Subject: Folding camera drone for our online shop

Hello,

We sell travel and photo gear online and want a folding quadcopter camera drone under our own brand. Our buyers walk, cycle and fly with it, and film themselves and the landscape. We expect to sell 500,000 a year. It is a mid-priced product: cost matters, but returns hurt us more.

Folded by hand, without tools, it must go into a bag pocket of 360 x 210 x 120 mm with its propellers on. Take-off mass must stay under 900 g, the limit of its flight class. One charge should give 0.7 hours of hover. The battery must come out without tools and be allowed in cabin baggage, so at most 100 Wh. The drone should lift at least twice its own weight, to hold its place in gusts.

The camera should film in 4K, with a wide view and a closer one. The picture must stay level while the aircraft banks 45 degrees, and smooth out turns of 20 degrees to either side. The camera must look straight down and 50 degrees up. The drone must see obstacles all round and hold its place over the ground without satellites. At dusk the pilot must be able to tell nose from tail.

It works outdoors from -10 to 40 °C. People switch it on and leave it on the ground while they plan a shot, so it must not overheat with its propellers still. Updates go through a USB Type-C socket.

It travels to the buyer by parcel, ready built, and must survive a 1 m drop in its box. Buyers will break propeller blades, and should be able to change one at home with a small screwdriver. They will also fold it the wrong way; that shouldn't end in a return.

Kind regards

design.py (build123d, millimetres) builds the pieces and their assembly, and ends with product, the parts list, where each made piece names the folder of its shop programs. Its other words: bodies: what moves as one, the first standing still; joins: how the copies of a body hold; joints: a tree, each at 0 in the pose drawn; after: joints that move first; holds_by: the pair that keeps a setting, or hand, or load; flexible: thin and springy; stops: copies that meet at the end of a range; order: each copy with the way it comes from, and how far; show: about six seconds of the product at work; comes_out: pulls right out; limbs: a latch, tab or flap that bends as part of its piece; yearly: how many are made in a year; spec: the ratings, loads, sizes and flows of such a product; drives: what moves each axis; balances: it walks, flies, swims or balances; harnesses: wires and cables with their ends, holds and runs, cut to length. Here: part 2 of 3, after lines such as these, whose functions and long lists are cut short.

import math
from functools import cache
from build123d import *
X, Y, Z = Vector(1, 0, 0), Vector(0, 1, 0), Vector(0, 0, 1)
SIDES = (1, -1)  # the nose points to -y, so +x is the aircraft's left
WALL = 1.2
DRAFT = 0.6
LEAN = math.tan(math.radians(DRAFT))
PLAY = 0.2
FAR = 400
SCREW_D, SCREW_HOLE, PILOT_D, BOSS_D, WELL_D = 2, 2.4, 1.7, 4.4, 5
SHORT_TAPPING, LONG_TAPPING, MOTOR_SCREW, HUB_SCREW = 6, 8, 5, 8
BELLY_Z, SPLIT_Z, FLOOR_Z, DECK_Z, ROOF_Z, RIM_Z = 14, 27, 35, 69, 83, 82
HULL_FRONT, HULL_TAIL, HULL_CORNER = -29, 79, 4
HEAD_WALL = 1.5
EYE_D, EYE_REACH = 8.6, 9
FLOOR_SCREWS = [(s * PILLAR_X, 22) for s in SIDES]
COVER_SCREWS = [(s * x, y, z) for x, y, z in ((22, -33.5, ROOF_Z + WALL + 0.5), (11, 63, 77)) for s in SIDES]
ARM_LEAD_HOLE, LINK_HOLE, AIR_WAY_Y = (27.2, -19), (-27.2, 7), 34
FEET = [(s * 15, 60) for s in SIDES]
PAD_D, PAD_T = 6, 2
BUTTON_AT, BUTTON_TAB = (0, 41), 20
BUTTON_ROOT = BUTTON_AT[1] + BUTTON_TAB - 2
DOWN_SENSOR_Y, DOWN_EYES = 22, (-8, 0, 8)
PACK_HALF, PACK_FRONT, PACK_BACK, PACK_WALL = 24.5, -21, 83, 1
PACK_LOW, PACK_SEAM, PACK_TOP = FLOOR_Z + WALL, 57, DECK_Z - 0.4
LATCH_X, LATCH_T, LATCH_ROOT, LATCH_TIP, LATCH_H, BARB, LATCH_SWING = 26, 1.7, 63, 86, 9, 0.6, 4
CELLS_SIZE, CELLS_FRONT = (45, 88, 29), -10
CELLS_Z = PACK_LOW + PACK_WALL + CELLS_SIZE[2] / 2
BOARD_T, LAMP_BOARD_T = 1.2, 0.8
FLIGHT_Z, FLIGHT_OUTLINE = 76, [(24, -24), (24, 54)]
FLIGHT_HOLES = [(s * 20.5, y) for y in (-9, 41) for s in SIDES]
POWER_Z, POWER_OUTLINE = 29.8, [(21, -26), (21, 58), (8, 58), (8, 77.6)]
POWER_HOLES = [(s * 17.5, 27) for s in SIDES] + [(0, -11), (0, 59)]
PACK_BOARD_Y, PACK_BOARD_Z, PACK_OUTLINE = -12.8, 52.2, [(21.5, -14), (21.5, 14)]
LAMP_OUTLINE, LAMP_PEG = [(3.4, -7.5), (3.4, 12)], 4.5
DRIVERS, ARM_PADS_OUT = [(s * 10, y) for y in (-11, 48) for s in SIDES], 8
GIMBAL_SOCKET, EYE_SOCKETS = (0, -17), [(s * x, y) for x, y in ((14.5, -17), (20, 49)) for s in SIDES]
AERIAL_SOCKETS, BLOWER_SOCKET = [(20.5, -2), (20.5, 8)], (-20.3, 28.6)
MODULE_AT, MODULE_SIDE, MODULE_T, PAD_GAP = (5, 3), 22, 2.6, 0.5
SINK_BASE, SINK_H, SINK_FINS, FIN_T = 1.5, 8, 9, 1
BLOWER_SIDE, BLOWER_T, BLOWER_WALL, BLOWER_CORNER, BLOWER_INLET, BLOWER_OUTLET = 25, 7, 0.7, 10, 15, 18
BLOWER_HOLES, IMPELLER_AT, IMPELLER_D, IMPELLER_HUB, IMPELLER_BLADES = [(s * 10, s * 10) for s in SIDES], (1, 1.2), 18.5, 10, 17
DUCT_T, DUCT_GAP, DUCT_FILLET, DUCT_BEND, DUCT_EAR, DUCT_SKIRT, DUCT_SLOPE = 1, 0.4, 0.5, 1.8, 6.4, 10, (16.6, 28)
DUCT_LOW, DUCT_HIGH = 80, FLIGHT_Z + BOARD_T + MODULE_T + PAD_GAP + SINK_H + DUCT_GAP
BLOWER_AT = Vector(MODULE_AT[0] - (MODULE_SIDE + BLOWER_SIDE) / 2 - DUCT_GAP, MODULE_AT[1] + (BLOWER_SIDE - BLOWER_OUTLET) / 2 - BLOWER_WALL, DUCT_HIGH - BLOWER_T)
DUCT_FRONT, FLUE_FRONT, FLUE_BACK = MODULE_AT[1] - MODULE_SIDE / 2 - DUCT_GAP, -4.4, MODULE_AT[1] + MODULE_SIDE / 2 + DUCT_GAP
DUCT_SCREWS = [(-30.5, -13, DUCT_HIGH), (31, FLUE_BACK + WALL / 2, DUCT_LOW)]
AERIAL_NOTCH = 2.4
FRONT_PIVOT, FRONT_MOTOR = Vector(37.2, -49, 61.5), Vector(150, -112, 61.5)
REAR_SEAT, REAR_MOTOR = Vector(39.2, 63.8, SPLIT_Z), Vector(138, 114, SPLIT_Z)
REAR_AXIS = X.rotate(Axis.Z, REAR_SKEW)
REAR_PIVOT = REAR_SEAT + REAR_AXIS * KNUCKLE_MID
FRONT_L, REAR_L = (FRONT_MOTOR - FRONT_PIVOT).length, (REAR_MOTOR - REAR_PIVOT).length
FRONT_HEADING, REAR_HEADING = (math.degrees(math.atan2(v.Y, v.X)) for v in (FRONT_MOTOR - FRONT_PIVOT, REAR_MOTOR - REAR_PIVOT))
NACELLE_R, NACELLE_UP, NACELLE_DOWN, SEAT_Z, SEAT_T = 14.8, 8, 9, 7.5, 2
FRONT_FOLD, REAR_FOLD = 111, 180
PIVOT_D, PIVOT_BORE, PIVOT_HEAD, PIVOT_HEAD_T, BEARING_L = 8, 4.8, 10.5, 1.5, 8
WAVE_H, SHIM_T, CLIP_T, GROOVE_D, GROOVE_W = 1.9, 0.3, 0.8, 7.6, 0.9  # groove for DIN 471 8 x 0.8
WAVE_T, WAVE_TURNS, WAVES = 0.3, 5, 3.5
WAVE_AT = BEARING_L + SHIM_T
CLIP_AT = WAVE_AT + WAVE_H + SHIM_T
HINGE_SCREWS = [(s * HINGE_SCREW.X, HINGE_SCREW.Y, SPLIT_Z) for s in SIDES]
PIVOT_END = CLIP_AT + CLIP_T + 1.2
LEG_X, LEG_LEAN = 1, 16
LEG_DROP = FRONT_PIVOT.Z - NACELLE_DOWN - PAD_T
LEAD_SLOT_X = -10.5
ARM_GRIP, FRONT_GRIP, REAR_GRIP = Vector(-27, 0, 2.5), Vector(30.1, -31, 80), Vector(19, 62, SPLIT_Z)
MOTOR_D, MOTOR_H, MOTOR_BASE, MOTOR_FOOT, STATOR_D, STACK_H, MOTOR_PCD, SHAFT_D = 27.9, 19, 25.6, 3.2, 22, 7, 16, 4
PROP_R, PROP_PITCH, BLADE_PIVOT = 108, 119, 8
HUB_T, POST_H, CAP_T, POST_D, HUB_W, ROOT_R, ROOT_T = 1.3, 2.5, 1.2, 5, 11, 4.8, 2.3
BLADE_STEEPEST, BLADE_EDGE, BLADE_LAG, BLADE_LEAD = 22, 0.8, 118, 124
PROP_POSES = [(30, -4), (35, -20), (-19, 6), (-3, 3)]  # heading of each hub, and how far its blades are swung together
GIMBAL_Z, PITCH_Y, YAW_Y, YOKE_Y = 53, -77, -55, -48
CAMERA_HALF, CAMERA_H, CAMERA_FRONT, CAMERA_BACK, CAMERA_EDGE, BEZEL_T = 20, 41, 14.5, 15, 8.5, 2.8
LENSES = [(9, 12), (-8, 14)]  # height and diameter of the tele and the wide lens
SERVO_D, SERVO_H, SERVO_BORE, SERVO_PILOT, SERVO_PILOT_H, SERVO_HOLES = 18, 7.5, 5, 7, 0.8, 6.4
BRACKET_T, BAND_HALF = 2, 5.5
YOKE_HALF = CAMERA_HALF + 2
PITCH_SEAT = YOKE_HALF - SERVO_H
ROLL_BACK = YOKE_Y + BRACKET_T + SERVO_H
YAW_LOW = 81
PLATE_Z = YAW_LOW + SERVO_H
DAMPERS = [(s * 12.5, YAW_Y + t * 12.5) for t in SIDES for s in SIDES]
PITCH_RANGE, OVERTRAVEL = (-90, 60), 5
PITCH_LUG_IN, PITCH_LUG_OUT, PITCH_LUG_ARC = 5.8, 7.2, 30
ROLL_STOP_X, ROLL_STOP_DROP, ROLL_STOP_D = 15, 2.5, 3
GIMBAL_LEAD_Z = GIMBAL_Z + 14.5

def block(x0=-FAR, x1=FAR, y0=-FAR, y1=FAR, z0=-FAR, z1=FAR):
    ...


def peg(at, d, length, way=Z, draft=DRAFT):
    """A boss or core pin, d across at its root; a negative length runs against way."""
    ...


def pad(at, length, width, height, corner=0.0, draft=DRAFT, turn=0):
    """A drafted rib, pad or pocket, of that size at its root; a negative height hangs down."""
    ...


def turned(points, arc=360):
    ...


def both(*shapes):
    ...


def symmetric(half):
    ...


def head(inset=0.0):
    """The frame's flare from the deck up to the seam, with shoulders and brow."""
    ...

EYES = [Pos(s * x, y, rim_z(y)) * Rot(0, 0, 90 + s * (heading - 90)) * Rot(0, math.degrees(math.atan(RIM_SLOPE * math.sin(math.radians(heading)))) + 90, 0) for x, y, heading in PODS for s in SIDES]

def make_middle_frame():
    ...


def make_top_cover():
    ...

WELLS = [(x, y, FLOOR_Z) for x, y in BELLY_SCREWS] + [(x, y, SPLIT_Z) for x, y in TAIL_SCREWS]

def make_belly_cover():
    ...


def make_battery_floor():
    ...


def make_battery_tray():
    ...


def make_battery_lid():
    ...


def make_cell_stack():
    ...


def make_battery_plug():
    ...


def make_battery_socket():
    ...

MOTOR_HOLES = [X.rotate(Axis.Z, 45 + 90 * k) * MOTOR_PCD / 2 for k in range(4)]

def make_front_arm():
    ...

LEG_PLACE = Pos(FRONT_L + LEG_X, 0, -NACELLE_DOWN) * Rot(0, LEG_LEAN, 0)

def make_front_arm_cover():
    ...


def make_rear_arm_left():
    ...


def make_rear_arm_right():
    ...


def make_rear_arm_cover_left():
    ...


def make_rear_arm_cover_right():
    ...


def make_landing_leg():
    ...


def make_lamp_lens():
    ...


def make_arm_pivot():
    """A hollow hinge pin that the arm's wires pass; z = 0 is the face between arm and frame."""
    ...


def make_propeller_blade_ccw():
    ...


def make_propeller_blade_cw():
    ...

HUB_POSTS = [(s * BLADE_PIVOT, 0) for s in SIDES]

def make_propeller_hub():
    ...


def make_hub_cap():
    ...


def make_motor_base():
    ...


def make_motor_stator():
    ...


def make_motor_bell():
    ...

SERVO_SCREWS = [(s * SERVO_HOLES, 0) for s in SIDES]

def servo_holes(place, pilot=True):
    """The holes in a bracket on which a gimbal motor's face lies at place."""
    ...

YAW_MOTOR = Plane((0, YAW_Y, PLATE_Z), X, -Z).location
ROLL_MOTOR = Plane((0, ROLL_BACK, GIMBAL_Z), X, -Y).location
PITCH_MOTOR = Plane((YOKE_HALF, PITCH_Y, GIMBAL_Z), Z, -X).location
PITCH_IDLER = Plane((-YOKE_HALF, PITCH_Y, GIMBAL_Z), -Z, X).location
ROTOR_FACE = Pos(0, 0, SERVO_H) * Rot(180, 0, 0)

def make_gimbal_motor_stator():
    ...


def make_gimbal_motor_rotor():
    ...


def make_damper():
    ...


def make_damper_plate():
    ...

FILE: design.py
@cache
def make_yaw_arm():
    back, r = ROLL_BACK + BRACKET_T, SERVO_D / 2
    with BuildPart() as arm:
        with BuildSketch(Plane.XY.offset(YAW_LOW)):
            with Locations((0, YAW_Y)):
                Circle(r - 0.2)
            Polygon((0.2 - r, YAW_Y), (r - 0.2, YAW_Y), (r, ROLL_BACK), (-r, ROLL_BACK), align=None)
        extrude(amount=-BRACKET_T - 1)
        add(Pos(0, YAW_Y + 1, YAW_LOW - BRACKET_T) * Rot(-DRAFT, 0, 0) * block(z1=0), mode=Mode.SUBTRACT)
        with BuildSketch(Plane.XZ.offset(-back)):
            with Locations((0, GIMBAL_Z)):
                Circle(r)
                Rectangle(SERVO_D, YAW_LOW - GIMBAL_Z, align=(Align.CENTER, Align.MIN))
            with Locations((0, GIMBAL_LEAD_Z)):
                SlotOverall(7, 5, rotation=90, mode=Mode.SUBTRACT)
        extrude(amount=BRACKET_T)
        gusset = Plane((4.4, ROLL_BACK, YAW_LOW - 6), X, -Y) * pad((0, 0, 0), 1.5, 11, 9)
        add(both(gusset - Pos(0, ROLL_BACK, YAW_LOW - 10) * Rot(-45, 0, 0) * block(z1=0)))
        add(servo_holes(YAW_MOTOR * ROTOR_FACE) + servo_holes(ROLL_MOTOR), mode=Mode.SUBTRACT)
    return arm.part


def yoke_room(more=0.0):
    with BuildPart() as room:
        with BuildSketch(Plane.XY.offset(GIMBAL_Z)) as flat:
            Polygon(*symmetric([(YOKE_HALF + more + (PITCH_Y + 5 - y) * LEAN, y) for y in (PITCH_Y - 20, YOKE_Y + more)]), align=None)
            fillet(flat.vertices().group_by(Axis.Y)[-1], 6 + more)
        extrude(amount=2 * SERVO_D, both=True)
    return room.part


@cache
def make_roll_yoke():
    r = (SERVO_PILOT + PLAY) / 2
    with BuildPart() as groove:  # the pitch motor's pilot slides in from the front
        with BuildSketch(Plane((0, PITCH_Y, GIMBAL_Z), Y, X)):
            Circle(r)
            Polygon((0, -r), (0, r), (-12, r + 0.4), (-12, -r - 0.4), align=None)
        extrude(amount=2 * YOKE_HALF)
        add(yoke_room(SERVO_PILOT_H), mode=Mode.INTERSECT)
    with BuildPart() as yoke:
        with BuildSketch(Plane((0, YOKE_Y - 30, GIMBAL_Z))):
            RectangleRounded(2 * (YOKE_HALF + BRACKET_T), 60 + 2 * BRACKET_T, 6 + BRACKET_T)
        extrude(amount=SERVO_D, both=True)
        add(yoke_room(), mode=Mode.SUBTRACT)
        with BuildSketch(Plane((0, PITCH_Y, GIMBAL_Z), Y, X)):
            Circle(SERVO_D / 2)
            reach = YOKE_Y + BRACKET_T - PITCH_Y
            Polygon((1.5, 0.15 - SERVO_D / 2), (reach, -BAND_HALF), (reach, BAND_HALF), (1.5, SERVO_D / 2 - 0.15), align=None)
        extrude(amount=2 * YOKE_HALF, both=True, mode=Mode.INTERSECT)
        add(peg((0, YOKE_Y, GIMBAL_Z), SERVO_D, BRACKET_T, Y))
        add(both(peg((ROLL_STOP_X, YOKE_Y + BRACKET_T / 2, GIMBAL_Z - ROLL_STOP_DROP), ROLL_STOP_D, SERVO_H + 1.5 * BRACKET_T, Y)))  # roll stops: they meet the yaw arm's flanks
        add(servo_holes(ROLL_MOTOR * ROTOR_FACE) + servo_holes(PITCH_MOTOR, False) + servo_holes(PITCH_IDLER, False), mode=Mode.SUBTRACT)
        add(groove.part, mode=Mode.SUBTRACT)
    return yoke.part


def pitch_lug(first=0, last=0, more=0.0):
    """The lug that stops the pitch axis, or the room that it sweeps between two angles, about the idle journal."""
    inner, outer, low, high = PITCH_LUG_IN - more, PITCH_LUG_OUT + more, SERVO_H - 1, SERVO_H + BRACKET_T + more
    return Rot(0, 0, 90 + first - PITCH_LUG_ARC / 2) * turned([(inner, low), (outer, low), (outer, high), (inner, high)], last - first + PITCH_LUG_ARC)


@cache
def make_pitch_pivot():
    """The idle end of the pitch axis: a drum with a hollow journal, through which the camera's wires enter."""
    top = SERVO_H - 0.3
    with BuildPart() as pivot:
        add(peg((0, 0, 0), SERVO_D, top))
        add(peg((0, 0, 0), SERVO_D - 2 * WALL, top - WALL), mode=Mode.SUBTRACT)
        add([peg((x, y, 0), BOSS_D + 0.4, top - WALL, draft=-DRAFT) for x, y in SERVO_SCREWS])
        add([peg((x, y, 0), PILOT_D, 5.5) for x, y in SERVO_SCREWS], mode=Mode.SUBTRACT)
        add(peg((0, 0, top), SERVO_PILOT, BRACKET_T + 0.6, draft=0))
        chamfer(pivot.edges().group_by(Axis.Z)[-1], 0.3)
        Hole(2.2)
        add(pitch_lug())
        add(pad((0, SERVO_D / 2, 0), 5, 6, top - WALL - 1, draft=3), mode=Mode.SUBTRACT)
    return pivot.part


CAMERA = Pos(0, PITCH_Y, GIMBAL_Z)
BEZEL_Y = BEZEL_T - CAMERA_FRONT


def camera_skin(inset=0.0):
    """The +x half of the camera's housing, running on past its front, with the well that the pitch motor sinks into."""
    with BuildPart() as part:
        with BuildSketch(Plane.YZ):
            with Locations((CAMERA_BACK - 25, 0)):
                RectangleRounded(50 - 2 * inset, CAMERA_H - 2 * inset, CAMERA_EDGE + 2 - inset)
        extrude(amount=CAMERA_HALF - inset, taper=1)
        fillet(part.edges().group_by(Axis.X)[-1], CAMERA_EDGE - inset)
        add(peg((PITCH_SEAT - inset * BRACKET_T / WALL, 0, 0), SERVO_D + 0.8 + 2 * inset, CAMERA_HALF, X, -1), mode=Mode.SUBTRACT)
    return part.part


def camera_shell():
    with BuildPart() as shell:
        add(camera_skin())
        add(camera_skin(WALL), mode=Mode.SUBTRACT)
        add(block(y1=BEZEL_Y), mode=Mode.SUBTRACT)
        add(peg((0, 0, 0), SERVO_PILOT + PLAY, CAMERA_HALF, X, 0), mode=Mode.SUBTRACT)
    return shell.part


@cache
def make_camera_shell_left():
    with BuildPart() as shell:
        add(camera_shell())
        add(servo_holes(CAMERA.inverse() * PITCH_MOTOR * ROTOR_FACE, False), mode=Mode.SUBTRACT)
    return shell.part


@cache
def make_camera_shell_right():
    with BuildPart() as shell:
        add(camera_shell().mirror(Plane.YZ))
        add(CAMERA.inverse() * PITCH_IDLER * pitch_lug(PITCH_RANGE[0] - OVERTRAVEL, PITCH_RANGE[1] + OVERTRAVEL, 2 * PLAY), mode=Mode.SUBTRACT)
    return shell.part


@cache
def make_camera_bezel():
    with BuildPart() as bezel:
        with BuildSketch(Plane.XZ.offset(-BEZEL_Y)):
            RectangleRounded(2 * CAMERA_HALF, CAMERA_H - PLAY, CAMERA_EDGE)
        extrude(amount=BEZEL_T)
        fillet(bezel.edges().group_by(Axis.Y)[0], 1.6)
        with BuildSketch(Plane.XZ.offset(CAMERA_FRONT)):
            RectangleRounded(2 * CAMERA_HALF - 5, CAMERA_H - 5, CAMERA_EDGE - 2.5)
        extrude(amount=-1.2, taper=20, mode=Mode.SUBTRACT)
        with BuildSketch(Plane.XZ.offset(-BEZEL_Y)):  # two lips align the shells
            RectangleRounded(2 * (CAMERA_HALF - WALL) - PLAY, CAMERA_H - 2 * WALL - 0.6, CAMERA_EDGE - WALL)
            RectangleRounded(2 * (CAMERA_HALF - WALL) - PLAY - 2 * WALL, CAMERA_H - 4 * WALL - 0.6, CAMERA_EDGE - 2 * WALL, mode=Mode.SUBTRACT)
            Rectangle(2 * CAMERA_HALF, SERVO_D - 4, mode=Mode.SUBTRACT)
        extrude(amount=-1.5)
        add([peg((0, 0, z), d + 0.1, -CAMERA_FRONT, Y, 0) for z, d in LENSES], mode=Mode.SUBTRACT)
    return bezel.part


def make_camera_module():
    with BuildPart() as module:
        with BuildSketch(Plane.XZ.offset(-BEZEL_Y)):
            RectangleRounded(17, 32, 2)
        extrude(amount=-20)
        for z, d in LENSES:
            add(Plane((0, BEZEL_Y, z), X, -Y) * turned([(0, 0), (d / 2, 0), (d / 2, 2.2), (d / 2 - 1, 2.2), (d / 2 - 2.2, 0.8), (0, 1.4)]))
    return module.part


@cache
def make_vision_sensor():
    r = EYE_D / 2
    with BuildPart() as sensor:
        with BuildSketch(Plane.XZ):
            with BuildLine():
                Polyline((0, EYE_REACH), (0, 0), (r + 0.6, 0), (r + 0.6, 3.6), (r, 3.6), (r, EYE_REACH - 2.6))
                TangentArc((0, EYE_REACH), (r, EYE_REACH - 2.6), tangent=(1, 0))
            make_face()
        revolve(axis=Axis.Z)
    return sensor.part


# ---------------------------------------------------------------- boards and what stands on them

def bare_board(half, holes, thickness=BOARD_T):
    with BuildPart() as board:
        with BuildSketch():
            Polygon(*symmetric(half), align=None)
            for at, d in holes:
                with Locations(at):
                    Circle(d / 2, mode=Mode.SUBTRACT)
        extrude(amount=thickness)
    return board.part


LAMP_HOLES = [((0, 0), 2.2), ((0, LAMP_PEG), 1.6)]
LINK_NETS = ["+5V", "+5V", "GND", "GND", "USB_N", "USB_P", "HOLD", "BUTTON", "SDA", "SCL", "SPEED1", "SPEED2", "SPEED3", "SPEED4"]
GIMBAL_NETS = ["+5V", "GND", "BUS"] * 3 + ["+5V", "GND", "CAM_P", "CAM_N"]
BLOWER_NETS = ["+5V", "GND", "TACHO"]


def eye_nets(n):
    return ["+5V", "GND", f"EYE{n}_P", f"EYE{n}_N"]


def make_flight_board():
    return bare_board(FLIGHT_OUTLINE, [(at, SCREW_HOLE) for at in FLIGHT_HOLES])


def make_power_board():
    return bare_board(POWER_OUTLINE, [(at, SCREW_HOLE) for at in POWER_HOLES])


def make_battery_board():
    return bare_board(PACK_OUTLINE, [])


@cache
def make_lamp_board():
    return bare_board(LAMP_OUTLINE, LAMP_HOLES, LAMP_BOARD_T)


def make_video_module():
    with BuildPart() as module:
        Box(MODULE_SIDE, MODULE_SIDE, MODULE_T, align=(Align.CENTER, Align.CENTER, Align.MIN))
    return module.part


def make_thermal_pad():
    with BuildPart() as sheet:
        Box(MODULE_SIDE - 2, MODULE_SIDE - 2, PAD_GAP, align=(Align.CENTER, Align.CENTER, Align.MIN))
    return sheet.part


def sink_outline():
    pitch, left = (MODULE_SIDE - FIN_T) / (SINK_FINS - 1), -MODULE_SIDE / 2
    comb = [(left + k * pitch + dx, z) for k in range(SINK_FINS) for dx, z in ((0, SINK_BASE), (0, SINK_H), (FIN_T, SINK_H), (FIN_T, SINK_BASE))]
    return [(left, 0), (-left, 0), *comb[-2:0:-1]]


def make_heat_sink():
    with BuildPart() as sink:
        with BuildSketch(Plane.XZ):
            Polygon(*sink_outline(), align=None)
        extrude(amount=MODULE_SIDE / 2, both=True)
    return sink.part


def blower_outline():
    with BuildSketch() as outline:
        Rectangle(BLOWER_SIDE, BLOWER_SIDE)
        for corner, r in [((-BLOWER_SIDE, BLOWER_SIDE), BLOWER_CORNER), *((at, 2) for at in BLOWER_HOLES)]:
            fillet(outline.vertices().sort_by_distance(corner)[0], r)
    return outline.sketch


def make_blower_housing():
    """It draws air in from above, and blows it toward +x."""
    r = BLOWER_SIDE / 2 - BLOWER_WALL
    with BuildPart() as housing:
        extrude(blower_outline(), amount=BLOWER_T)
        with BuildSketch(Plane.XY.offset(BLOWER_WALL)):
            Circle(r)
            with Locations((0, -r)):
                Rectangle(BLOWER_SIDE, BLOWER_OUTLET, align=Align.MIN)
        extrude(amount=BLOWER_T - 2 * BLOWER_WALL, mode=Mode.SUBTRACT)
        add(peg((*IMPELLER_AT, BLOWER_T), BLOWER_INLET, -BLOWER_WALL, draft=0), mode=Mode.SUBTRACT)
        add(peg((*IMPELLER_AT, BLOWER_WALL), IMPELLER_HUB - 2, 4.4, draft=0))  # stator and bearing
        with Locations(*BLOWER_HOLES):
            Hole(PILOT_D / 2)
    return housing.part


def make_blower_impeller():
    low, height = BLOWER_WALL + 0.3, BLOWER_T - 2 * BLOWER_WALL - 0.6
    with BuildPart() as impeller:
        with BuildSketch(Plane.XY.offset(low)):
            Circle(IMPELLER_HUB / 2)
            with PolarLocations(IMPELLER_D / 4, IMPELLER_BLADES):
                Rectangle(IMPELLER_D / 2, 0.4)
        extrude(amount=height)
        add(peg((0, 0, BLOWER_WALL), IMPELLER_HUB - 1.9, 4.45, draft=0), mode=Mode.SUBTRACT)
    return impeller.part


def under_duct(more=0.0):
    """The room under the air duct's roof, which falls from the heat sink to the outlet, or under a face so much higher."""
    with BuildPart() as room:
        with BuildSketch(Plane.XZ) as side:
            Polygon((-FAR, 0), (FAR, 0), (FAR, DUCT_LOW), (DUCT_SLOPE[1], DUCT_LOW), (DUCT_SLOPE[0], DUCT_HIGH), (-FAR, DUCT_HIGH), align=None)
            fillet(side.vertices().filter_by_position(Axis.X, 0, FAR / 2), DUCT_BEND)
            if more:
                offset(amount=more)
        extrude(amount=FAR, both=True)
    return room.part


def air_channel(more=0.0):
    """The plan of the way from blower to outlet, or of walls so thick round it."""
    far, half, end = 2 * BLOWER_SIDE, BLOWER_SIDE / 2 + DUCT_FILLET, MODULE_AT[0] + MODULE_SIDE / 2 + DUCT_GAP
    mouth, front, back = BLOWER_AT.X + half, BLOWER_AT.Y - half, BLOWER_AT.Y + half
    with BuildSketch(Plane.XY.offset(DUCT_HIGH + DUCT_T)) as channel:
        Polygon((-far, front), (mouth - 4, front), (mouth - 1, DUCT_FRONT), (end, DUCT_FRONT), (end + 3, FLUE_FRONT), (far, FLUE_FRONT), (far, FLUE_BACK), (mouth, FLUE_BACK), (mouth, back), (-far, back), align=None)
        fillet(channel.vertices(), DUCT_BEND)
        if more:
            offset(amount=more)
    return channel.sketch


@cache
def make_air_duct():
    """A hood that carries the blower, keeps its air between the fins, and turns it down to the outlet."""
    top, hem = DUCT_HIGH + DUCT_T, FLIGHT_Z + BOARD_T + DUCT_GAP
    (ear_x, ear_y, _), (post_x, post_y, _) = DUCT_SCREWS
    with BuildPart() as room:
        extrude(air_channel(), amount=FLIGHT_Z - top, taper=-DRAFT)
        add(under_duct(), mode=Mode.INTERSECT)
        fillet([edge for edge in room.edges() if edge.bounding_box().min.Z > hem and edge.bounding_box().size.Y < BLOWER_SIDE / 2], DUCT_FILLET)
    with BuildPart() as roof:
        with BuildSketch(Plane.XY.offset(top)):
            with Locations((BLOWER_AT.X + WALL, BLOWER_AT.Y)):  # set in from the cover's dome
                add(blower_outline())
            with Locations((ear_x - DUCT_EAR / 2, ear_y - DUCT_EAR / 2)):
                RectangleRounded(2 * DUCT_EAR, 2 * DUCT_EAR, DUCT_EAR / 2, align=Align.MIN)
            with Locations((post_x, post_y), Vector(BLOWER_AT.X, BLOWER_AT.Y) + BLOWER_HOLES[1]):
                Circle(DUCT_EAR / 2)
        extrude(amount=DUCT_LOW - top)
        add(under_duct(), mode=Mode.SUBTRACT)
    with BuildPart() as duct:
        extrude(air_channel(WALL), amount=hem - top, taper=DRAFT)
        add(room.part, mode=Mode.SUBTRACT)
        for x, y in ((ear_x, -BLOWER_SIDE), (BLOWER_AT.X + 2, BLOWER_AT.Y)):  # the walls end beside the blower, the rear one short of its leads
            add(Pos(x, y, top) * Rot(0, -3, 0) * block(x1=0, y0=0), mode=Mode.SUBTRACT)
        add(block(z1=DUCT_LOW) - pad((FLIGHT_OUTLINE[0][0] - DUCT_SKIRT / 2, 0, DUCT_LOW), DUCT_SKIRT, FAR, FLIGHT_Z - DUCT_LOW, draft=3), mode=Mode.SUBTRACT)  # two skirts reach down to the board
        add(roof.part)
        add(under_duct(DUCT_T), mode=Mode.INTERSECT)
        add(block(x0=post_x) - head(HEAD_WALL + PLAY), mode=Mode.SUBTRACT)
        add(pad((AERIAL_SOCKETS[1][0], FLUE_BACK, hem), AERIAL_NOTCH, 4 * WALL, 3, draft=3), mode=Mode.SUBTRACT)
        add(peg(BLOWER_AT + IMPELLER_AT, BLOWER_INLET + 1, BLOWER_T + DUCT_T, draft=0), mode=Mode.SUBTRACT)
        with Locations(*DUCT_SCREWS, *(BLOWER_AT + at for at in BLOWER_HOLES)):
            Hole(SCREW_HOLE / 2)
    return duct.part


def make_down_sensor():
    with BuildPart() as sensor:
        add(block(-12, 12, -4.5, 4.5, -5, 0))
        add([peg((x, 0, 0), 5.6, BELLY_Z + 0.6 - POWER_Z + BOARD_T, draft=0) for x in DOWN_EYES])
    return sensor.part


# ---------------------------------------------------------------- standard parts

@cache
def make_screw(length):
    return turned([(0, -length), (0.75, -length), (1, 0.25 - length), (1, 0), (2, 0), (2, 0.7), (1.2, 1.6), (0.8, 1.6), (0, 0.7)])


@cache
def make_tapping_screw(length):
    return turned([(0, -length), (0.2, -length), (1, 1.6 - length), (1, 0), (1.9, 0), (1.9, 0.95), (1.3, 1.65), (0.8, 1.65), (0, 0.8)])


@cache
def make_wave_washer():
    """Flat wire, coiled crest to crest; it climbs to the next turn over the last wave of each."""
    pitch, steps = WAVE_H / WAVE_TURNS, round(12 * WAVES)
    wave, turns = (pitch - WAVE_T) / 2, [k / steps for k in range(WAVE_TURNS * steps - 11)]
    heights = [pitch * (int(u) + max(1 - (1 - u % 1) * WAVES, 0)) + wave + wave * math.sin(math.tau * WAVES * u) for u in turns]
    rims = [Edge.make_spline([(r * math.cos(math.tau * u), r * math.sin(math.tau * u), z) for u, z in zip(turns, heights)], parameters=turns) for r in (4.2, 5.8)]
    with BuildPart() as washer:
        extrude(Face.make_surface_from_curves(*rims), amount=WAVE_T - 0.01, dir=(0, 0, 1))
    return washer.part


@cache
def make_shim_ring():
    return turned([(4.03, 0), (5.8, 0), (5.8, SHIM_T), (4.03, SHIM_T)])


@cache
def make_circlip():
    inner, lug = GROOVE_D / 2, 3.2
    with BuildPart() as ring:
        with BuildSketch():
            with Locations((0, 0.3)):
                Circle(inner + 1.2)
            with Locations((0, -0.6 * inner)):
                Rectangle(6.6, inner + lug, align=(Align.CENTER, Align.MAX))
            Circle(inner + lug, mode=Mode.INTERSECT)
            Circle(inner, mode=Mode.SUBTRACT)
            Rectangle(1.8, inner + 2 * lug, align=(Align.CENTER, Align.MAX), mode=Mode.SUBTRACT)
            with Locations((-2.1, -5.4), (2.1, -5.4)):
                Circle(0.6, mode=Mode.SUBTRACT)
        extrude(amount=CLIP_T)
    return ring.part


@cache
def make_rubber_foot():
    return turned([(0, -PAD_T), (PAD_D / 2 - 0.5, -PAD_T), (PAD_D / 2, 0), (0, 0)])


# ---------------------------------------------------------------- places

def sided(v, side):
    return Vector(side * v.X, v.Y, v.Z)


CORNERS = ["left front", "right front", "left rear", "right rear"]
HEADINGS = [90 + s * (heading - 90) for heading in (FRONT_HEADING, REAR_HEADING) for s in SIDES]
ARMS = [Pos(at) * Rot(0, 0, heading) for at, heading in zip([sided(p, s) for p in (FRONT_PIVOT, REAR_PIVOT) for s in SIDES], HEADINGS)]
TIPS = [arm * Pos(length, 0, 0) for arm, length in zip(ARMS, (FRONT_L, FRONT_L, REAR_L, REAR_L))]
HINGES = [Pos(s * FRONT_PIVOT.X, FRONT_PIVOT.Y, DECK_Z) for s in SIDES] + [Plane(sided(REAR_SEAT, s), Z * -s, -sided(REAR_AXIS, s)).location for s in SIDES]
MOTORS = [tip * Pos(0, 0, SEAT_Z) for tip in TIPS]
BELLS = [Pos(motor.position) * Rot(0, 0, heading) for motor, (heading, _) in zip(MOTORS, PROP_POSES)]
HUBS = [bell * Pos(0, 0, MOTOR_H) for bell in BELLS]
BLADES = [[hub * Rot(0, 0, 90 - 90 * s) * Pos(BLADE_PIVOT, 0, HUB_T + PLAY / 2) * Rot(0, 0, s * swing) for s in SIDES] for hub, (_, swing) in zip(HUBS, PROP_POSES)]
ANTICLOCKWISE, CLOCKWISE = (0, 3), (1, 2)  # the front motors' reaction presses their arms onto the open stops
LAMPS = [tip * Rot(0, 0, -90) * Rot(0, 180, 0) for tip in TIPS]
FROM_BELOW = Rot(180, 0, 0)
FLIGHT_BOARD, POWER_BOARD = Pos(0, 0, FLIGHT_Z), Pos(0, 0, POWER_Z) * Rot(0, 180, 0)
MODULE, BLOWER = Pos(*MODULE_AT, FLIGHT_Z + BOARD_T), Pos(BLOWER_AT)
SERVO_FACES = [YAW_MOTOR, YAW_MOTOR * ROTOR_FACE, ROLL_MOTOR, ROLL_MOTOR * ROTOR_FACE, PITCH_MOTOR, PITCH_MOTOR * ROTOR_FACE]
LEG_FOOT = Pos(FRONT_L + LEG_X - LEG_DROP * math.tan(math.radians(LEG_LEAN)), 0, PAD_T - FRONT_PIVOT.Z)

if __name__ == "__main__":
    assembly = Compound(children=[
        Location() * make_middle_frame(),  # Middle frame-1
        Location() * make_top_cover(),  # Top cover-1
        Location() * make_belly_cover(),  # Belly cover-1
        Location() * make_battery_floor(),  # Battery floor-1
        *[eye * make_vision_sensor() for eye in EYES],  # Vision sensor
        *[Pos(x, y, z - WALL) * FROM_BELOW * make_tapping_screw(SHORT_TAPPING) for x, y, z in COVER_SCREWS],  # Cover screw
        *[Pos(x, y, FLOOR_Z) * FROM_BELOW * make_tapping_screw(SHORT_TAPPING) for x, y in FLOOR_SCREWS],  # Floor screw
        *[Pos(x, y, z - WALL) * FROM_BELOW * make_tapping_screw(LONG_TAPPING) for x, y, z in WELLS],  # Belly screw
        *[Pos(x, y, z - WALL) * FROM_BELOW * make_tapping_screw(SHORT_TAPPING) for x, y, z in HINGE_SCREWS],  # Hinge screw
        Location() * make_battery_tray(),  # Battery tray-1
        Location() * make_battery_lid(),  # Battery lid-1
        Pos(0, CELLS_FRONT, CELLS_Z) * make_cell_stack(),  # Battery cells-1
        Pos(0, PACK_BOARD_Y, PACK_BOARD_Z) * Rot(90, 0, 0) * make_battery_board(),  # Battery board-1
        Location() * make_battery_socket(),  # Battery socket-1
        Location() * make_battery_plug(),  # Battery plug-1
        POWER_BOARD * make_power_board(),  # Power board-1
        Pos(0, DOWN_SENSOR_Y, POWER_Z - BOARD_T) * make_down_sensor(),  # Down sensor-1
        FLIGHT_BOARD * make_flight_board(),  # Flight board-1
        MODULE * make_video_module(),  # Video module-1
        MODULE * Pos(0, 0, MODULE_T) * make_thermal_pad(),  # Thermal pad-1
        MODULE * Pos(0, 0, MODULE_T + PAD_GAP) * Rot(0, 0, 90) * make_heat_sink(),  # Heat sink-1
        Location() * make_air_duct(),  # Air duct-1
        BLOWER * make_blower_housing(),  # Blower housing-1
        BLOWER * Pos(*IMPELLER_AT) * make_blower_impeller(),  # Blower impeller-1
        *[BLOWER * Pos(x, y, BLOWER_T + DUCT_T) * make_tapping_screw(SHORT_TAPPING) for x, y in BLOWER_HOLES],  # Duct screw
        *[Pos(x, y, z + DUCT_T) * make_tapping_screw(SHORT_TAPPING) for x, y, z in DUCT_SCREWS],  # Duct screw
        *[Pos(x, y, FLIGHT_Z + BOARD_T) * make_tapping_screw(SHORT_TAPPING) for x, y in FLIGHT_HOLES],  # Board screw
        *[Pos(x, y, POWER_Z - BOARD_T) * FROM_BELOW * make_tapping_screw(SHORT_TAPPING) for x, y in POWER_HOLES],  # Board screw
        *[arm * make_front_arm() for arm in ARMS[:2]],  # Front arm
        *[arm * make_front_arm_cover() for arm in ARMS[:2]],  # Front arm cover
        *[arm * LEG_PLACE * make_landing_leg() for arm in ARMS[:2]],  # Landing leg
        *[arm * LEG_FOOT * make_rubber_foot() for arm in ARMS[:2]],  # Rubber foot
        *[Pos(x, y, PAD_T) * make_rubber_foot() for x, y in FEET],  # Rubber foot
        ARMS[2] * make_rear_arm_left(),  # Rear arm left-1
        ARMS[3] * make_rear_arm_right(),  # Rear arm right-1
        ARMS[2] * make_rear_arm_cover_left(),  # Rear arm cover left-1
        ARMS[3] * make_rear_arm_cover_right(),  # Rear arm cover right-1
        *[hinge * make_arm_pivot() for hinge in HINGES],  # Arm pivot
        *[hinge * Pos(0, 0, WAVE_AT) * make_wave_washer() for hinge in HINGES],  # Wave washer
        *[hinge * Pos(0, 0, z) * make_shim_ring() for z in (WAVE_AT + WAVE_H, BEARING_L) for hinge in HINGES],  # Shim ring
        *[hinge * Pos(0, 0, CLIP_AT) * Rot(0, 0, heading - 90) * make_circlip() for hinge, heading in zip(HINGES, HEADINGS)],  # Circlip
        *[tip * make_lamp_lens() for tip in TIPS[:2]],  # Front lamp lens
        *[tip * make_lamp_lens() for tip in TIPS[2:]],  # Rear lamp lens
        *[lamp * make_lamp_board() for lamp in LAMPS],  # Lamp board
        *[lamp * Pos(0, 0, LAMP_BOARD_T) * make_tapping_screw(SHORT_TAPPING) for lamp in LAMPS],  # Board screw
        *[motor * make_motor_base() for motor in MOTORS],  # Motor base
        *[motor * make_motor_stator() for motor in MOTORS],  # Motor stator
        *[bell * make_motor_bell() for bell in BELLS],  # Motor bell
        *[motor * Pos(at - Z * SEAT_T) * FROM_BELOW * make_screw(MOTOR_SCREW) for motor in MOTORS for at in MOTOR_HOLES],  # Motor screw
        *[hub * make_propeller_hub() for hub in HUBS],  # Propeller hub
        *[blade * make_propeller_blade_ccw() for k in ANTICLOCKWISE for blade in BLADES[k]],  # Propeller blade CCW
        *[blade * make_propeller_blade_cw() for k in CLOCKWISE for blade in BLADES[k]],  # Propeller blade CW
        *[hub * Pos(0, 0, HUB_T + POST_H) * make_hub_cap() for hub in HUBS],  # Hub cap
        *[hub * Pos(x, y, HUB_T + POST_H + CAP_T) * make_screw(HUB_SCREW) for hub in HUBS for x, y in HUB_POSTS],  # Hub screw
        *[Pos(x, y, ROOF_Z + WALL) * make_damper() for x, y in DAMPERS],  # Damper
        Location() * make_damper_plate(),  # Damper plate-1
        *[place * make_gimbal_motor_stator() for place in SERVO_FACES[::2]],  # Gimbal motor stator
        *[place * make_gimbal_motor_rotor() for place in SERVO_FACES[::2]],  # Gimbal motor rotor
        *[face * Pos(x, y, -BRACKET_T) * FROM_BELOW * make_screw(MOTOR_SCREW) for face in SERVO_FACES for x, y in SERVO_SCREWS],  # Gimbal screw
        Location() * make_yaw_arm(),  # Yaw arm-1
        Location() * make_roll_yoke(),  # Roll yoke-1
        PITCH_IDLER * make_pitch_pivot(),  # Pitch pivot-1
        *[PITCH_IDLER * Pos(x, y, -BRACKET_T) * FROM_BELOW * make_tapping_screw(SHORT_TAPPING) for x, y in SERVO_SCREWS],  # Yoke screw
        CAMERA * make_camera_shell_left(),  # Camera shell left-1
        CAMERA * make_camera_shell_right(),  # Camera shell right-1
        CAMERA * make_camera_bezel(),  # Camera bezel-1
        CAMERA * make_camera_module(),  # Camera module-1
    ])


# ---------------------------------------------------------------- the product

def copies(name, first, count=1):
    return [f"{name}-{first + k}" for k in range(count)]


def spot(place, x=0, y=0, z=0):
    return (place * Pos(x, y, z)).position


def way(place, x=0, y=0, z=0):
    return spot(place, x, y, z) - spot(place)


def put(names, side=Z, travel=30):
    return {"put": [names] if isinstance(names, str) else names, "from": side, "travel": travel}


def aside(name, first, *steps):
    return {"group": name, "steps": [{"put": [first]}, *steps]}


def tapped(points, low, high):
    return [{"male": False, "d": SCREW_D, "pitch": 0.4, "from": Vector(p) + Z * low, "to": Vector(p) + Z * high} for p in points]


def made(material, finish, *names):
    return {name: {"folder": name.lower().replace(" ", "_"), "material": material, "finish": finish} for name in names}


ARM_NAMES = ["Front arm-1", "Front arm-2", "Rear arm left-1", "Rear arm right-1"]
COVER_NAMES = ["Front arm cover-1", "Front arm cover-2", "Rear arm cover left-1", "Rear arm cover right-1"]
LENS_NAMES = copies("Front lamp lens", 1, 2) + copies("Rear lamp lens", 1, 2)
BLADE_NAMES = [copies("Propeller blade CCW", 1, 2), copies("Propeller blade CW", 1, 2), copies("Propeller blade CW", 3, 2), copies("Propeller blade CCW", 3, 2)]
FOLDS = [FRONT_FOLD, FRONT_FOLD, REAR_FOLD, REAR_FOLD]


def stowed(k):
    """Joint values that lay both blades of a propeller side by side, in line with its arm."""
    heading, swing = PROP_POSES[k]
    return {f"{CORNERS[k]} propeller": (HEADINGS[k] + 90 - heading) % 360, **{f"{CORNERS[k]} blade {n}": -s * (85 + swing) for n, s in zip("AB", SIDES)}}


def spun(degrees):
    return {f"{name} propeller": degrees if k in ANTICLOCKWISE else -degrees for k, name in enumerate(CORNERS)}


def blade_range(k, side):
    return [end - side * PROP_POSES[k][1] for end in ((-BLADE_LAG, BLADE_LEAD) if k in ANTICLOCKWISE else (-BLADE_LEAD, BLADE_LAG))]

def corner_bodies(k):
    n, name = k + 1, CORNERS[k]
    return {f"{name} arm": [ARM_NAMES[k], COVER_NAMES[k], LENS_NAMES[k], f"Board screw-{n + 8}", *copies("Motor screw", 4 * k + 1, 4), *[f"Shim ring-{n + 4}"] * (k >= 2),
                            *(f"{piece}-{n}" for piece in ["Arm pivot", "Shim ring", "Circlip", "Lamp board", "Motor base", "Motor stator"] + (["Landing leg", "Rubber foot"] if k < 2 else ["Wave washer"]))],
            f"{name} propeller": [f"Motor bell-{n}", f"Propeller hub-{n}", f"Hub cap-{n}", *copies("Hub screw", 2 * k + 1, 2)],
            **{f"{name} blade {letter}": [blade] for letter, blade in zip("AB", BLADE_NAMES[k])}}


def corner_joints(k):
    name = CORNERS[k]
    first = {**stowed(k + 2), f"{CORNERS[k + 2]} fold": REAR_FOLD} if k < 2 else {}  # the rear arms fold first
    return [{"name": f"{name} fold", "type": "hinge", "on": "fuselage", "moves": f"{name} arm", "at": spot(HINGES[k]), "axis": way(HINGES[k], z=SIDES[k % 2]), "range": [0, FOLDS[k]],
             "after": {**stowed(k), **first}, "holds_by": [f"Wave washer-{k + 1}", f"Shim ring-{k + 1}"] if k < 2 else [f"Shim ring-{k + 5}", "Middle frame-1"], "lifted": True},
            {"name": f"{name} propeller", "type": "hinge", "on": f"{name} arm", "moves": f"{name} propeller", "at": spot(MOTORS[k], z=MOTOR_H / 2), "axis": Z},
            *({"name": f"{name} blade {letter}", "type": "hinge", "on": f"{name} propeller", "moves": f"{name} blade {letter}", "at": spot(blade, z=ROOT_T / 2), "axis": Z, "range": blade_range(k, s)}
              for letter, blade, s in zip("AB", BLADES[k], SIDES))]


def arm_steps(k):
    n, name, inward = k + 1, CORNERS[k], way(HINGES[k], z=1)
    leg = [put(f"Landing leg-{n}", way(ARMS[k] * LEG_PLACE, z=-1)), put(f"Rubber foot-{n}", -Z)] * (k < 2)
    spring = [put(ring, inward, 12) for ring in (f"Shim ring-{n + 4}", f"Wave washer-{n}", f"Shim ring-{n}", f"Circlip-{n}")]
    return [aside(f"{name} cover", COVER_NAMES[k], put(LENS_NAMES[k]), *leg),
            aside(f"{name} arm", ARM_NAMES[k], put(f"Arm pivot-{n}", -Z), put([f"Motor {part}-{n}" for part in ("base", "stator", "bell")]), put(copies("Motor screw", 4 * k + 1, 4), -Z),
                  put(f"Lamp board-{n}", -Z), put(f"Board screw-{n + 8}", -Z), put(f"@{name} cover", -Z), *spring * (k >= 2)),
            put(f"@{name} arm", -Z, 60), *spring * (k < 2)]


def propeller_steps(k):
    return [put(f"Propeller hub-{k + 1}"), put(BLADE_NAMES[k]), put(f"Hub cap-{k + 1}"), put(copies("Hub screw", 2 * k + 1, 2))]


def gimbal_motor(n):
    return [f"Gimbal motor stator-{n}", f"Gimbal motor rotor-{n}"]


def lead(copy, at, out, row, pitch=0.7):
    return {"on": copy, "by": "lead", "at": at, "out": out, "row": row, "pitch": pitch}


def motor_pads(n, at, out, row):
    return {"on": f"Gimbal motor stator-{n}", "by": "solder", "at": at, "out": out, "row": row, "pitch": 1.5}


def dab(copy, at, along, **more):
    return {"by": "glue", "on": copy, "at": at, "along": along, **more}


def flight_socket(ref, **more):
    return {"board": "Flight board-1", "ref": ref, **more}


def arm_harness(k):
    """Three motor leads and two lamp wires, through the arm and its hollow pivot to the power board."""
    n, s, tip, hinge = k + 1, SIDES[k % 2], TIPS[k], HINGES[k]
    pads_x, pads_y = DRIVERS[k][0] + s * ARM_PADS_OUT, DRIVERS[k][1]
    hung = f"@{CORNERS[k]} arm"
    phases = "UVW" if k in ANTICLOCKWISE else "UWV"  # all drivers run the same way, so two leads of a clockwise motor are crossed
    holds = {"fork": {"by": ARM_NAMES[k], "at": spot(tip, *ARM_GRIP), "along": way(tip, x=1)}}
    if k < 2:
        holds["shoulder"] = {"by": "Middle frame-1", "at": sided(FRONT_GRIP, s), "along": Y, "after": hung}
        holds["flank"] = dab("Middle frame-1", (s * 29.5, ARM_LEAD_HOLE[1], 48), Z, by="tape", after=hung)
        trunk = [156, spot(ARMS[k], x=30), spot(ARMS[k], x=6, z=-2.8), spot(hinge, z=-6), spot(hinge, z=PIVOT_END + 1), (s * 35.5, -44, 86.5), (s * 31.5, -37, 82), "shoulder",
                 42, (s * 28, -22, 78), (s * ARM_LEAD_HOLE[0], ARM_LEAD_HOLE[1], DECK_Z), "flank", 46, (s * 28, -18, 28), (s * 23, -14.5, 20.5), (pads_x, pads_y, 24)]
    else:
        holds["floor"] = {"by": "Battery floor-1", "at": sided(REAR_GRIP, s), "along": Y, "after": hung}
        trunk = [123, spot(ARMS[k], x=30), spot(ARMS[k], x=8, y=-2.5), spot(hinge, z=-6), spot(hinge, z=PIVOT_END + 1), (s * 21.5, 69.5, SPLIT_Z), "floor", 19 + 2 * s, (pads_x, pads_y + 4, 23)]
    return {"name": f"{CORNERS[k].capitalize()} arm", "after": f"Board screw-{n + 8}", "holds": holds,
            "ends": {"power": {"board": "Power board-1", "ref": f"J{n}", "out": -Z, "after": "Board screw-8" if k < 2 else hung}, "lamp": {"board": f"Lamp board-{n}", "ref": "J1", "out": -Z},
                     "motor": lead(f"Motor stator-{n}", spot(MOTORS[k], x=LEAD_SLOT_X + 0.5, z=4), -Z, way(tip, y=1), 1.3)},
            "runs": [["motor", 25, spot(tip, x=-12.5, z=3), "fork"], ["lamp", 26, spot(tip, x=-9, z=-4.5), spot(tip, x=-17), "fork"], ["fork", *trunk, "power"]],
            "wires": [*([f"M{n}_{phase}", f"power.{'UVW'.index(phase) + 1}", f"motor.{pin}", f"AWG22 PTFE {colour}", 3.8] for pin, (phase, colour) in enumerate(zip(phases, ("black", "grey", "white")), 1)),
                      ["+5V", "power.4", "lamp.1", "AWG30 PTFE red", 0.02], ["GND", "power.5", "lamp.2", "AWG30 PTFE black", 0.02]]}


def colour(net):
    return "red" if net == "+5V" else "black" if net == "GND" else "green" if net.endswith("_P") else "white"


def link_harness():
    x, y = LINK_HOLE
    return {"name": "Board link", "after": "Board screw-4", "ends": {"flight": flight_socket("J6"), "power": {"board": "Power board-1", "ref": "J6", "after": "Board screw-8"}},
            "holds": {"flank": dab("Middle frame-1", (x - 2, y, 50), Z, by="tape")},
            "runs": [["flight", 31.5, (x - 1.5, y, 76), (x, y, DECK_Z), "flank", 29, (x - 1, y, 31), "power"]],
            "wires": [[net, f"flight.{pin}", f"power.{len(LINK_NETS) + 1 - pin}", f"AWG{28 if pin < 5 else 32} PTFE {colour(net)}", 0.8 if pin < 5 else 0.01] for pin, net in enumerate(LINK_NETS, 1)]}


def eye_harness(k):
    n, s, (x, y) = k + 1, SIDES[k % 2], EYE_SOCKETS[k]
    holds = {"roof": dab("Middle frame-1", (s * 21, YAW_Y, ROOF_Z + WALL + 0.9), Y)} if k < 2 else {}
    run = [20, "roof", 45, (s * 18.5, -39, 88), (x, y - 6, 89)] if k < 2 else [35, (s * 22, 65, 79), (x, y + 4, 86.3)]
    return {"name": f"{CORNERS[k].capitalize()} vision sensor", "after": f"Vision sensor-{n}", "holds": holds,
            "ends": {"eye": lead(f"Vision sensor-{n}", spot(EYES[k]), way(EYES[k], z=-1), way(EYES[k], y=1)), "flight": flight_socket(f"J{n}", keyed="each lead reaches its own socket only")},
            "runs": [{"via": ["eye", *run, "flight"], "cover": "twisted"}],
            "wires": [[net, f"flight.{pin}", f"eye.{pin}", f"AWG32 PTFE {colour(net)}", 0.06] for pin, net in enumerate(eye_nets(n), 1)]}


def gimbal_harness():
    """It crosses each of the three axes inside a hollow shaft; the video pair is twisted from end to end."""
    units = [(unit, pin) for unit, pins in (("yaw", 3), ("roll", 3), ("pitch", 3), ("camera", 4)) for pin in range(1, pins + 1)]
    rim, z, x = SERVO_D / 2, GIMBAL_Z, YOKE_HALF - 1
    return {"name": "Gimbal", "after": "Board screw-4",
            "ends": {"flight": flight_socket("J5", fitted_in_place=True), "yaw": motor_pads(1, (0, YAW_Y + rim, PLATE_Z - 2), Y, X),
                     "roll": motor_pads(2, (0, ROLL_BACK - 2, z + rim), Z, X), "pitch": motor_pads(3, (x, PITCH_Y + rim, z), Y, Z),
                     "camera": lead("Camera module-1", (-8.5, PITCH_Y, z), -X, Z)},
            "holds": {"top": {"at": (0, -32, 90), "along": Y}, "plate": dab("Damper plate-1", (0, YAW_Y + rim, PLATE_Z + BRACKET_T + 1.3), (0, 1, -0.3)), "under": {"at": (0, -48, GIMBAL_LEAD_Z + 2), "along": Y},
                      "arm": dab("Yaw arm-1", (0, ROLL_BACK + 1, GIMBAL_LEAD_Z + 2), Y, after="Yoke screw-2"), "yoke": {"at": (0, YOKE_Y - 0.5, z), "along": Y},
                      "left": dab("Roll yoke-1", (x, -57, z), Y), "right": dab("Roll yoke-1", (-x, -57, z), Y)},
            "runs": [["flight", 20, (0, -21, 89.5), "top"], ["top", 14, "yaw"], ["top", 15, "plate", 36, (0, YAW_Y + 3, 92.8), (0, YAW_Y, PLATE_Z), (0, YAW_Y, 78), "under"], ["under", 11, "roll"],
                     ["under", 11, "arm", 36, (0, -31.8, z + 11), (0, -31.8, z + 4), (0, ROLL_BACK + 1, z), "yoke"],
                     ["yoke", 27, (6, -52.3, z), (16, -52, z), "left", 10.5, "pitch"],
                     {"via": ["yoke", 27, (-6, -52.3, z), (-16, -52, z), "right", 31, (-x, -67, z), (1 - x, -73.5, z), (-16, PITCH_Y, z), "camera"], "cover": "twisted"}],
            "wires": [[net, f"flight.{at}", f"{unit}.{pin}", f"AWG32 PTFE {'twisted pair ' * net.startswith('CAM')}{colour(net)}", 0.3] for at, (net, (unit, pin)) in enumerate(zip(GIMBAL_NETS, units), 1)]}


def blower_harness():
    """The blower's own three leads."""
    x, y = BLOWER_SOCKET
    return {"name": "Blower", "after": "Duct screw-4",
            "ends": {"blower": lead("Blower housing-1", (x, BLOWER_AT.Y + BLOWER_SIDE / 2, BLOWER_AT.Z + 2), Y, X, 0.8), "flight": flight_socket("J9")},
            "runs": [["blower", 16, (x, y - 4, DUCT_HIGH - 2), "flight"]],
            "wires": [[net, f"flight.{pin}", f"blower.{pin}", f"AWG32 PTFE {colour(net)}", 0.1 if pin < 3 else 0.01] for pin, net in enumerate(BLOWER_NETS, 1)]}


def aerial(n, length, held, tip, *through):
    """A coaxial sleeve dipole under the cover's seam."""
    socket = {"on": "Flight board-1", "by": "U.FL", "at": (*AERIAL_SOCKETS[n - 1], FLIGHT_Z + BOARD_T + 1.25), "out": Z, "row": X, "exit": Y}  # J7, J8
    return {"name": f"Aerial {n}", "after": "Board screw-4", "ends": {"flight": socket, "tip": {"by": "open", "at": tip, "out": -Y}},
            "holds": {"wall": dab("Middle frame-1", held, (Vector(tip) - held).normalized(), by="tape")}, "runs": [["flight", length, *through, "wall", 24, "tip"]], "cables": [{"kind": "coax", "d": 0.81, "from": "flight", "to": "tip", "amps": 0.1}]}

GREY, DARK, BLACK = "#a3a5a2 plastic", "#3a3c3f plastic", "#1c1d1f plastic"
FLIGHT_MOTOR = "brushless outrunner motor 2207, 800 KV, 14.8 V, 8 A, shaft 4"
GIMBAL_MOTOR = f"hollow-shaft brushless gimbal motor {SERVO_D} x {SERVO_H} with magnetic encoder and bus driver, 5 V"
BLOWER_UNIT = "brushless blower fan 25 x 25 x 7 with tacho lead, 5 V 0.5 W, 1.4 m3/h, 70 Pa"
HOVER_TURNS = 1800

product = {
    "name": "Folding quadcopter camera drone",
    "yearly": 500000,
    "pieces": {
        **made("PC-ABS", GREY, "Middle frame", "Top cover", "Belly cover", "Battery floor"),
        **made("PC-ABS V0", GREY, "Battery tray", "Battery lid"),
        **made("PA6-GF30", GREY, "Front arm", "Front arm cover", "Landing leg", "Rear arm left", "Rear arm right", "Rear arm cover left", "Rear arm cover right"),
        **made("PA6-GF30", DARK, "Propeller blade CCW", "Propeller blade CW", "Propeller hub", "Hub cap"),
        **made("PPS-GF40", DARK, "Damper plate", "Yaw arm", "Roll yoke"),
        **made("PC-ABS", DARK, "Camera shell left", "Camera shell right", "Camera bezel", "Air duct"),
        **made("acetal (POM)", BLACK, "Pitch pivot"),
        **made("stainless steel 304", "stainless steel", "Arm pivot"),
        **made("aluminium 6063-T6", "black anodised", "Heat sink"),
        **made("FR4", "green", "Flight board", "Power board", "Battery board", "Lamp board"),
        "Front lamp lens": {"folder": "lamp_lens", "material": "PC", "finish": "#1ee878 plastic"},
        "Rear lamp lens": {"folder": "lamp_lens", "material": "PC", "finish": "clear"},
        "Motor base": {"bought": FLIGHT_MOTOR, "material": "aluminium 7075", "finish": "black anodised", "grams": 4.2, "threads": tapped(MOTOR_HOLES, 0, MOTOR_FOOT)},
        "Motor stator": {"bought": FLIGHT_MOTOR, "material": "copper on silicon steel", "finish": "copper", "grams": 15},
        "Motor bell": {"bought": FLIGHT_MOTOR, "material": "aluminium and steel", "finish": "black anodised", "grams": 12.5, "threads": tapped(HUB_POSTS, MOTOR_H, MOTOR_H - 3.2)},
        "Gimbal motor stator": {"bought": GIMBAL_MOTOR, "material": "aluminium", "finish": "black anodised", "grams": 4.5, "threads": tapped(SERVO_SCREWS, 0, 3.6)},
        "Gimbal motor rotor": {"bought": GIMBAL_MOTOR, "material": "aluminium", "finish": "black anodised", "grams": 3.5, "threads": tapped(SERVO_SCREWS, SERVO_H, SERVO_H - 3.6)},
        "Camera module": {"bought": "dual camera module, 24 mm and 70 mm equivalent, 4K, sealed lenses, with rate gyro and serial video link, 5 V 1.5 W", "finish": "black plastic", "grams": 22},
        "Vision sensor": {"bought": "fisheye camera module, 190 degrees, with serial video link, 5 V 0.3 W", "finish": "black plastic", "grams": 1.5},
        "Down sensor": {"bought": "optical flow camera and infrared range sensor module, I2C, 5 V 0.3 W", "finish": "black plastic", "grams": 3},
        "Video module": {"bought": "vision processor and 2.4/5.8 GHz video radio module, 22 x 22, 5 V 3 W", "finish": "steel", "grams": 4},
        "Thermal pad": {"bought": "adhesive thermal pad 20 x 20 x 0.5", "material": "silicone", "finish": "grey rubber", "grams": 0.5},
        "Blower housing": {"bought": BLOWER_UNIT, "material": "PBT-GF30", "finish": "black plastic", "grams": 3},
        "Blower impeller": {"bought": BLOWER_UNIT, "material": "PBT-GF30", "finish": "black plastic", "grams": 1.2},
        "Battery cells": {"bought": "lithium polymer cell stack 4S, 14.8 V, 4.2 Ah, 62 Wh, with balance taps and thermistor", "finish": "aluminium", "grams": 236},
        "Battery socket": {"bought": "blade battery socket, 4 pole, 15 A a pole, board mount", "finish": "black plastic", "grams": 1.5},
        "Battery plug": {"bought": "blade battery plug, 4 pole, 15 A a pole, right angle, board mount", "finish": "black plastic", "grams": 3},
        "Damper": {"bought": "hollow gimbal damper ball 7 x 9.5, silicone 40 Shore A, 1.3 N/mm", "material": "silicone", "finish": "black rubber", "grams": 0.1},
        "Wave washer": {"bought": "crest-to-crest wave spring washer 11.6 x 8.4 x 0.3, 5 turns, 2.85 mm free, 90 N at 1.9 mm", "material": "stainless spring steel 301", "finish": "bright steel", "grams": 0.56, "flexible": True},
        "Shim ring": {"bought": "shim ring 8 x 11.6 x 0.3, stainless", "material": "stainless steel 304", "finish": "steel", "grams": 0.13},
        "Circlip": {"bought": "shaft circlip DIN 471 8 x 0.8, groove 7.6 x 0.9", "material": "stainless spring steel 301", "finish": "steel", "grams": 0.24, "flexible": True},
        "Rubber foot": {"bought": "FOOT 6x2"},
        **{name: {"bought": f"TAPPING 2x{SHORT_TAPPING}"} for name in ("Cover screw", "Floor screw", "Board screw", "Yoke screw", "Duct screw", "Hinge screw")},
        "Belly screw": {"bought": f"TAPPING 2x{LONG_TAPPING}"},
        **{name: {"bought": f"ISO7045 M2x{MOTOR_SCREW}", "finish": "black zinc steel"} for name in ("Motor screw", "Gimbal screw")},  # Motor screw, Gimbal screw: nylon patch thread lock
        "Hub screw": {"bought": f"ISO7045 M2x{HUB_SCREW}"},  # Hub screw: nylon patch thread lock
    },
    "bodies": {
        "fuselage": ["Middle frame-1"],
        **{name: members for k in range(4) for name, members in corner_bodies(k).items()},
        "battery": [f"Battery {piece}-1" for piece in ("tray", "lid", "cells", "board", "socket")],
        "impeller": ["Blower impeller-1"],
        "yaw arm": ["Yaw arm-1", "Gimbal motor rotor-1", "Gimbal motor stator-2", *copies("Gimbal screw", 3, 4)],
        "roll yoke": ["Roll yoke-1", "Gimbal motor rotor-2", "Gimbal motor stator-3", "Pitch pivot-1", *copies("Gimbal screw", 7, 4), *copies("Yoke screw", 1, 2)],
        "camera": ["Camera shell left-1", "Camera shell right-1", "Camera bezel-1", "Camera module-1", "Gimbal motor rotor-3", *copies("Gimbal screw", 11, 2)],
    },
    "joins": [
        *([cover, arm, "weld"] for cover, arm in zip(COVER_NAMES, ARM_NAMES)),  # ultrasonic
        *([f"Landing leg-{n}", f"Front arm cover-{n}", "weld"] for n in (1, 2)),  # ultrasonic shear joint on the spigot
        *([f"Arm pivot-{n}", f"Front arm-{n}", "press"] for n in (1, 2)),
        *([lens, cover, "glue"] for lens, cover in zip(LENS_NAMES, COVER_NAMES)),  # UV-curing acrylic
        *([f"Rubber foot-{n + 1}", on, "glue"] for n, on in enumerate(["Landing leg-1", "Landing leg-2", "Belly cover-1", "Belly cover-1"])),
        *([sensor, "Middle frame-1", "glue"] for sensor in copies("Vision sensor", 1, 4)),  # UV-curing acrylic
        *([damper, plate, "snap"] for damper in copies("Damper", 1, 4) for plate in ("Damper plate-1", "Middle frame-1")),
        ["Camera shell right-1", "Camera shell left-1", "glue"], ["Camera bezel-1", "Camera shell left-1", "glue"], ["Camera bezel-1", "Camera shell right-1", "glue"],  # epoxy
        ["Camera module-1", "Camera bezel-1", "glue"],  # UV-curing acrylic
        ["Video module-1", "Flight board-1", "solder"], ["Thermal pad-1", "Video module-1", "glue"], ["Heat sink-1", "Thermal pad-1", "glue"],
        ["Battery plug-1", "Power board-1", "solder"], ["Down sensor-1", "Power board-1", "solder"],
        ["Battery socket-1", "Battery board-1", "solder"], ["Battery board-1", "Battery cells-1", "solder"], ["Battery cells-1", "Battery tray-1", "glue"],  # neutral silicone
        ["Battery lid-1", "Battery tray-1", "weld"],  # ultrasonic
    ],
    "joints": [
        *(joint for k in range(4) for joint in corner_joints(k)),
        {"name": "gimbal yaw", "type": "hinge", "on": "fuselage", "moves": "yaw arm", "at": spot(YAW_MOTOR, z=SERVO_H / 2), "axis": Z, "range": [-27, 27]},
        {"name": "gimbal roll", "type": "hinge", "on": "yaw arm", "moves": "roll yoke", "at": spot(ROLL_MOTOR, z=SERVO_H / 2), "axis": Y, "range": [-50, 50]},
        {"name": "gimbal pitch", "type": "hinge", "on": "roll yoke", "moves": "camera", "at": spot(PITCH_MOTOR, z=SERVO_H / 2), "axis": -X, "range": list(PITCH_RANGE)},
        {"name": "blower", "type": "hinge", "on": "fuselage", "moves": "impeller", "at": spot(BLOWER, *IMPELLER_AT, BLOWER_T / 2), "axis": Z},
        {"name": "battery", "type": "slide", "on": "fuselage", "moves": "battery", "at": (0, PACK_BACK / 2, PACK_SEAM), "axis": Y, "range": [0, HULL_TAIL - PACK_FRONT], "comes_out": True,
         "after": {"left latch": LATCH_SWING, "right latch": LATCH_SWING}, "holds_by": ["Battery tray-1", "Middle frame-1"]},
    ],
    "limbs": [
        *({"name": f"{name} latch", "of": "Battery tray-1", "box": [(min(s * 25, s * 30), LATCH_ROOT + 1, PACK_SEAM - LATCH_H - 1), (max(s * 25, s * 30), LATCH_TIP + 1, PACK_SEAM + 1)],
           "at": (s * (LATCH_X + LATCH_T / 2), LATCH_ROOT + 1, PACK_SEAM - LATCH_H / 2), "axis": Z * s, "range": [0, LATCH_SWING]} for name, s in zip(("left", "right"), SIDES)),
        {"name": "power button", "of": "Belly cover-1", "box": [(-4.7, BUTTON_AT[1] - 4.2, BELLY_Z - 1), (4.7, BUTTON_ROOT, SPLIT_Z)], "at": (0, BUTTON_ROOT, BELLY_Z + WALL / 2), "axis": -X, "range": [0, 1.5]},
    ],
    "stops": [{"joint": "battery", "at": 0, "between": ["Battery tray-1", "Middle frame-1"]}]
    + [{"joint": f"{CORNERS[k]} fold", "at": at, "between": [ARM_NAMES[k], "Middle frame-1"]} for k in range(4) for at in (0, FOLDS[k])]
    + [{"joint": f"{CORNERS[k]} blade {letter}", "at": at, "between": [blade, f"Propeller hub-{k + 1}"]} for k in range(4) for letter, blade, s in zip("AB", BLADE_NAMES[k], SIDES) for at in blade_range(k, s)],
    # 800 KV gives 0.012 N m an ampere. Hover takes 1.8 N and 0.025 N m a propeller at 4700 rpm; 8500 rpm gives 5.9 N.
    "drives": [
        *({"joint": f"{name} propeller", "by": [f"Motor stator-{k + 1}", f"Motor bell-{k + 1}"], "rated": 0.045, "peak": 0.09, "speed": 51000} for k, name in enumerate(CORNERS)),
        *({"joint": f"gimbal {name}", "by": gimbal_motor(k + 1), "rated": 0.008, "peak": 0.02, "speed": 100} for k, name in enumerate(("yaw", "roll", "pitch"))),
    ],
    "balances": True,
    # VBAT, 14.8 V (16.8 full): the cells feed it through the battery board's 30 A fuse and protector and the blade plug; 5.4 A in hover, 16 A in a climb, 25 A for seconds.
    #   Each flight motor has its own 8 A sensorless driver (power board U1 to U4), and is reached by its arm's harness.
    #   The drivers are placed with I2C addresses 1 to 4 in their EEPROMs, and report VBAT and their currents, from which the controller knows the charge left.
    # +5V, 3 A: the power board's converter U5, started by the belly button and held on by the flight controller; 1.7 A is drawn.
    #   It feeds the lamps (arm harnesses), the down sensor and, by the board link, the flight board with the video module,
    #   the four vision sensors (J1 to J4) and the gimbal harness (J5): three motors with their own drivers and encoders on one bus, and the camera.
    #   The blower (J9, 0.1 A, on its own leads) has its own driver and runs whenever the video module does; the controller watches its tacho line.
    # +3V3, 0.6 A: the flight board's regulator U6, for the controller, inertial sensor, barometer, compass and satellite receiver.
    "harnesses": [*(arm_harness(k) for k in range(4)), link_harness(), *(eye_harness(k) for k in range(4)), gimbal_harness(), blower_harness(),
                  aerial(1, 29, (33.5, 20, 79), (31, 43, 81), (27, 5, 78.5), (34, 13, 78.5)), aerial(2, 32, (31, 38, 75), (30.5, 61, 75), (26, 25, 77))],
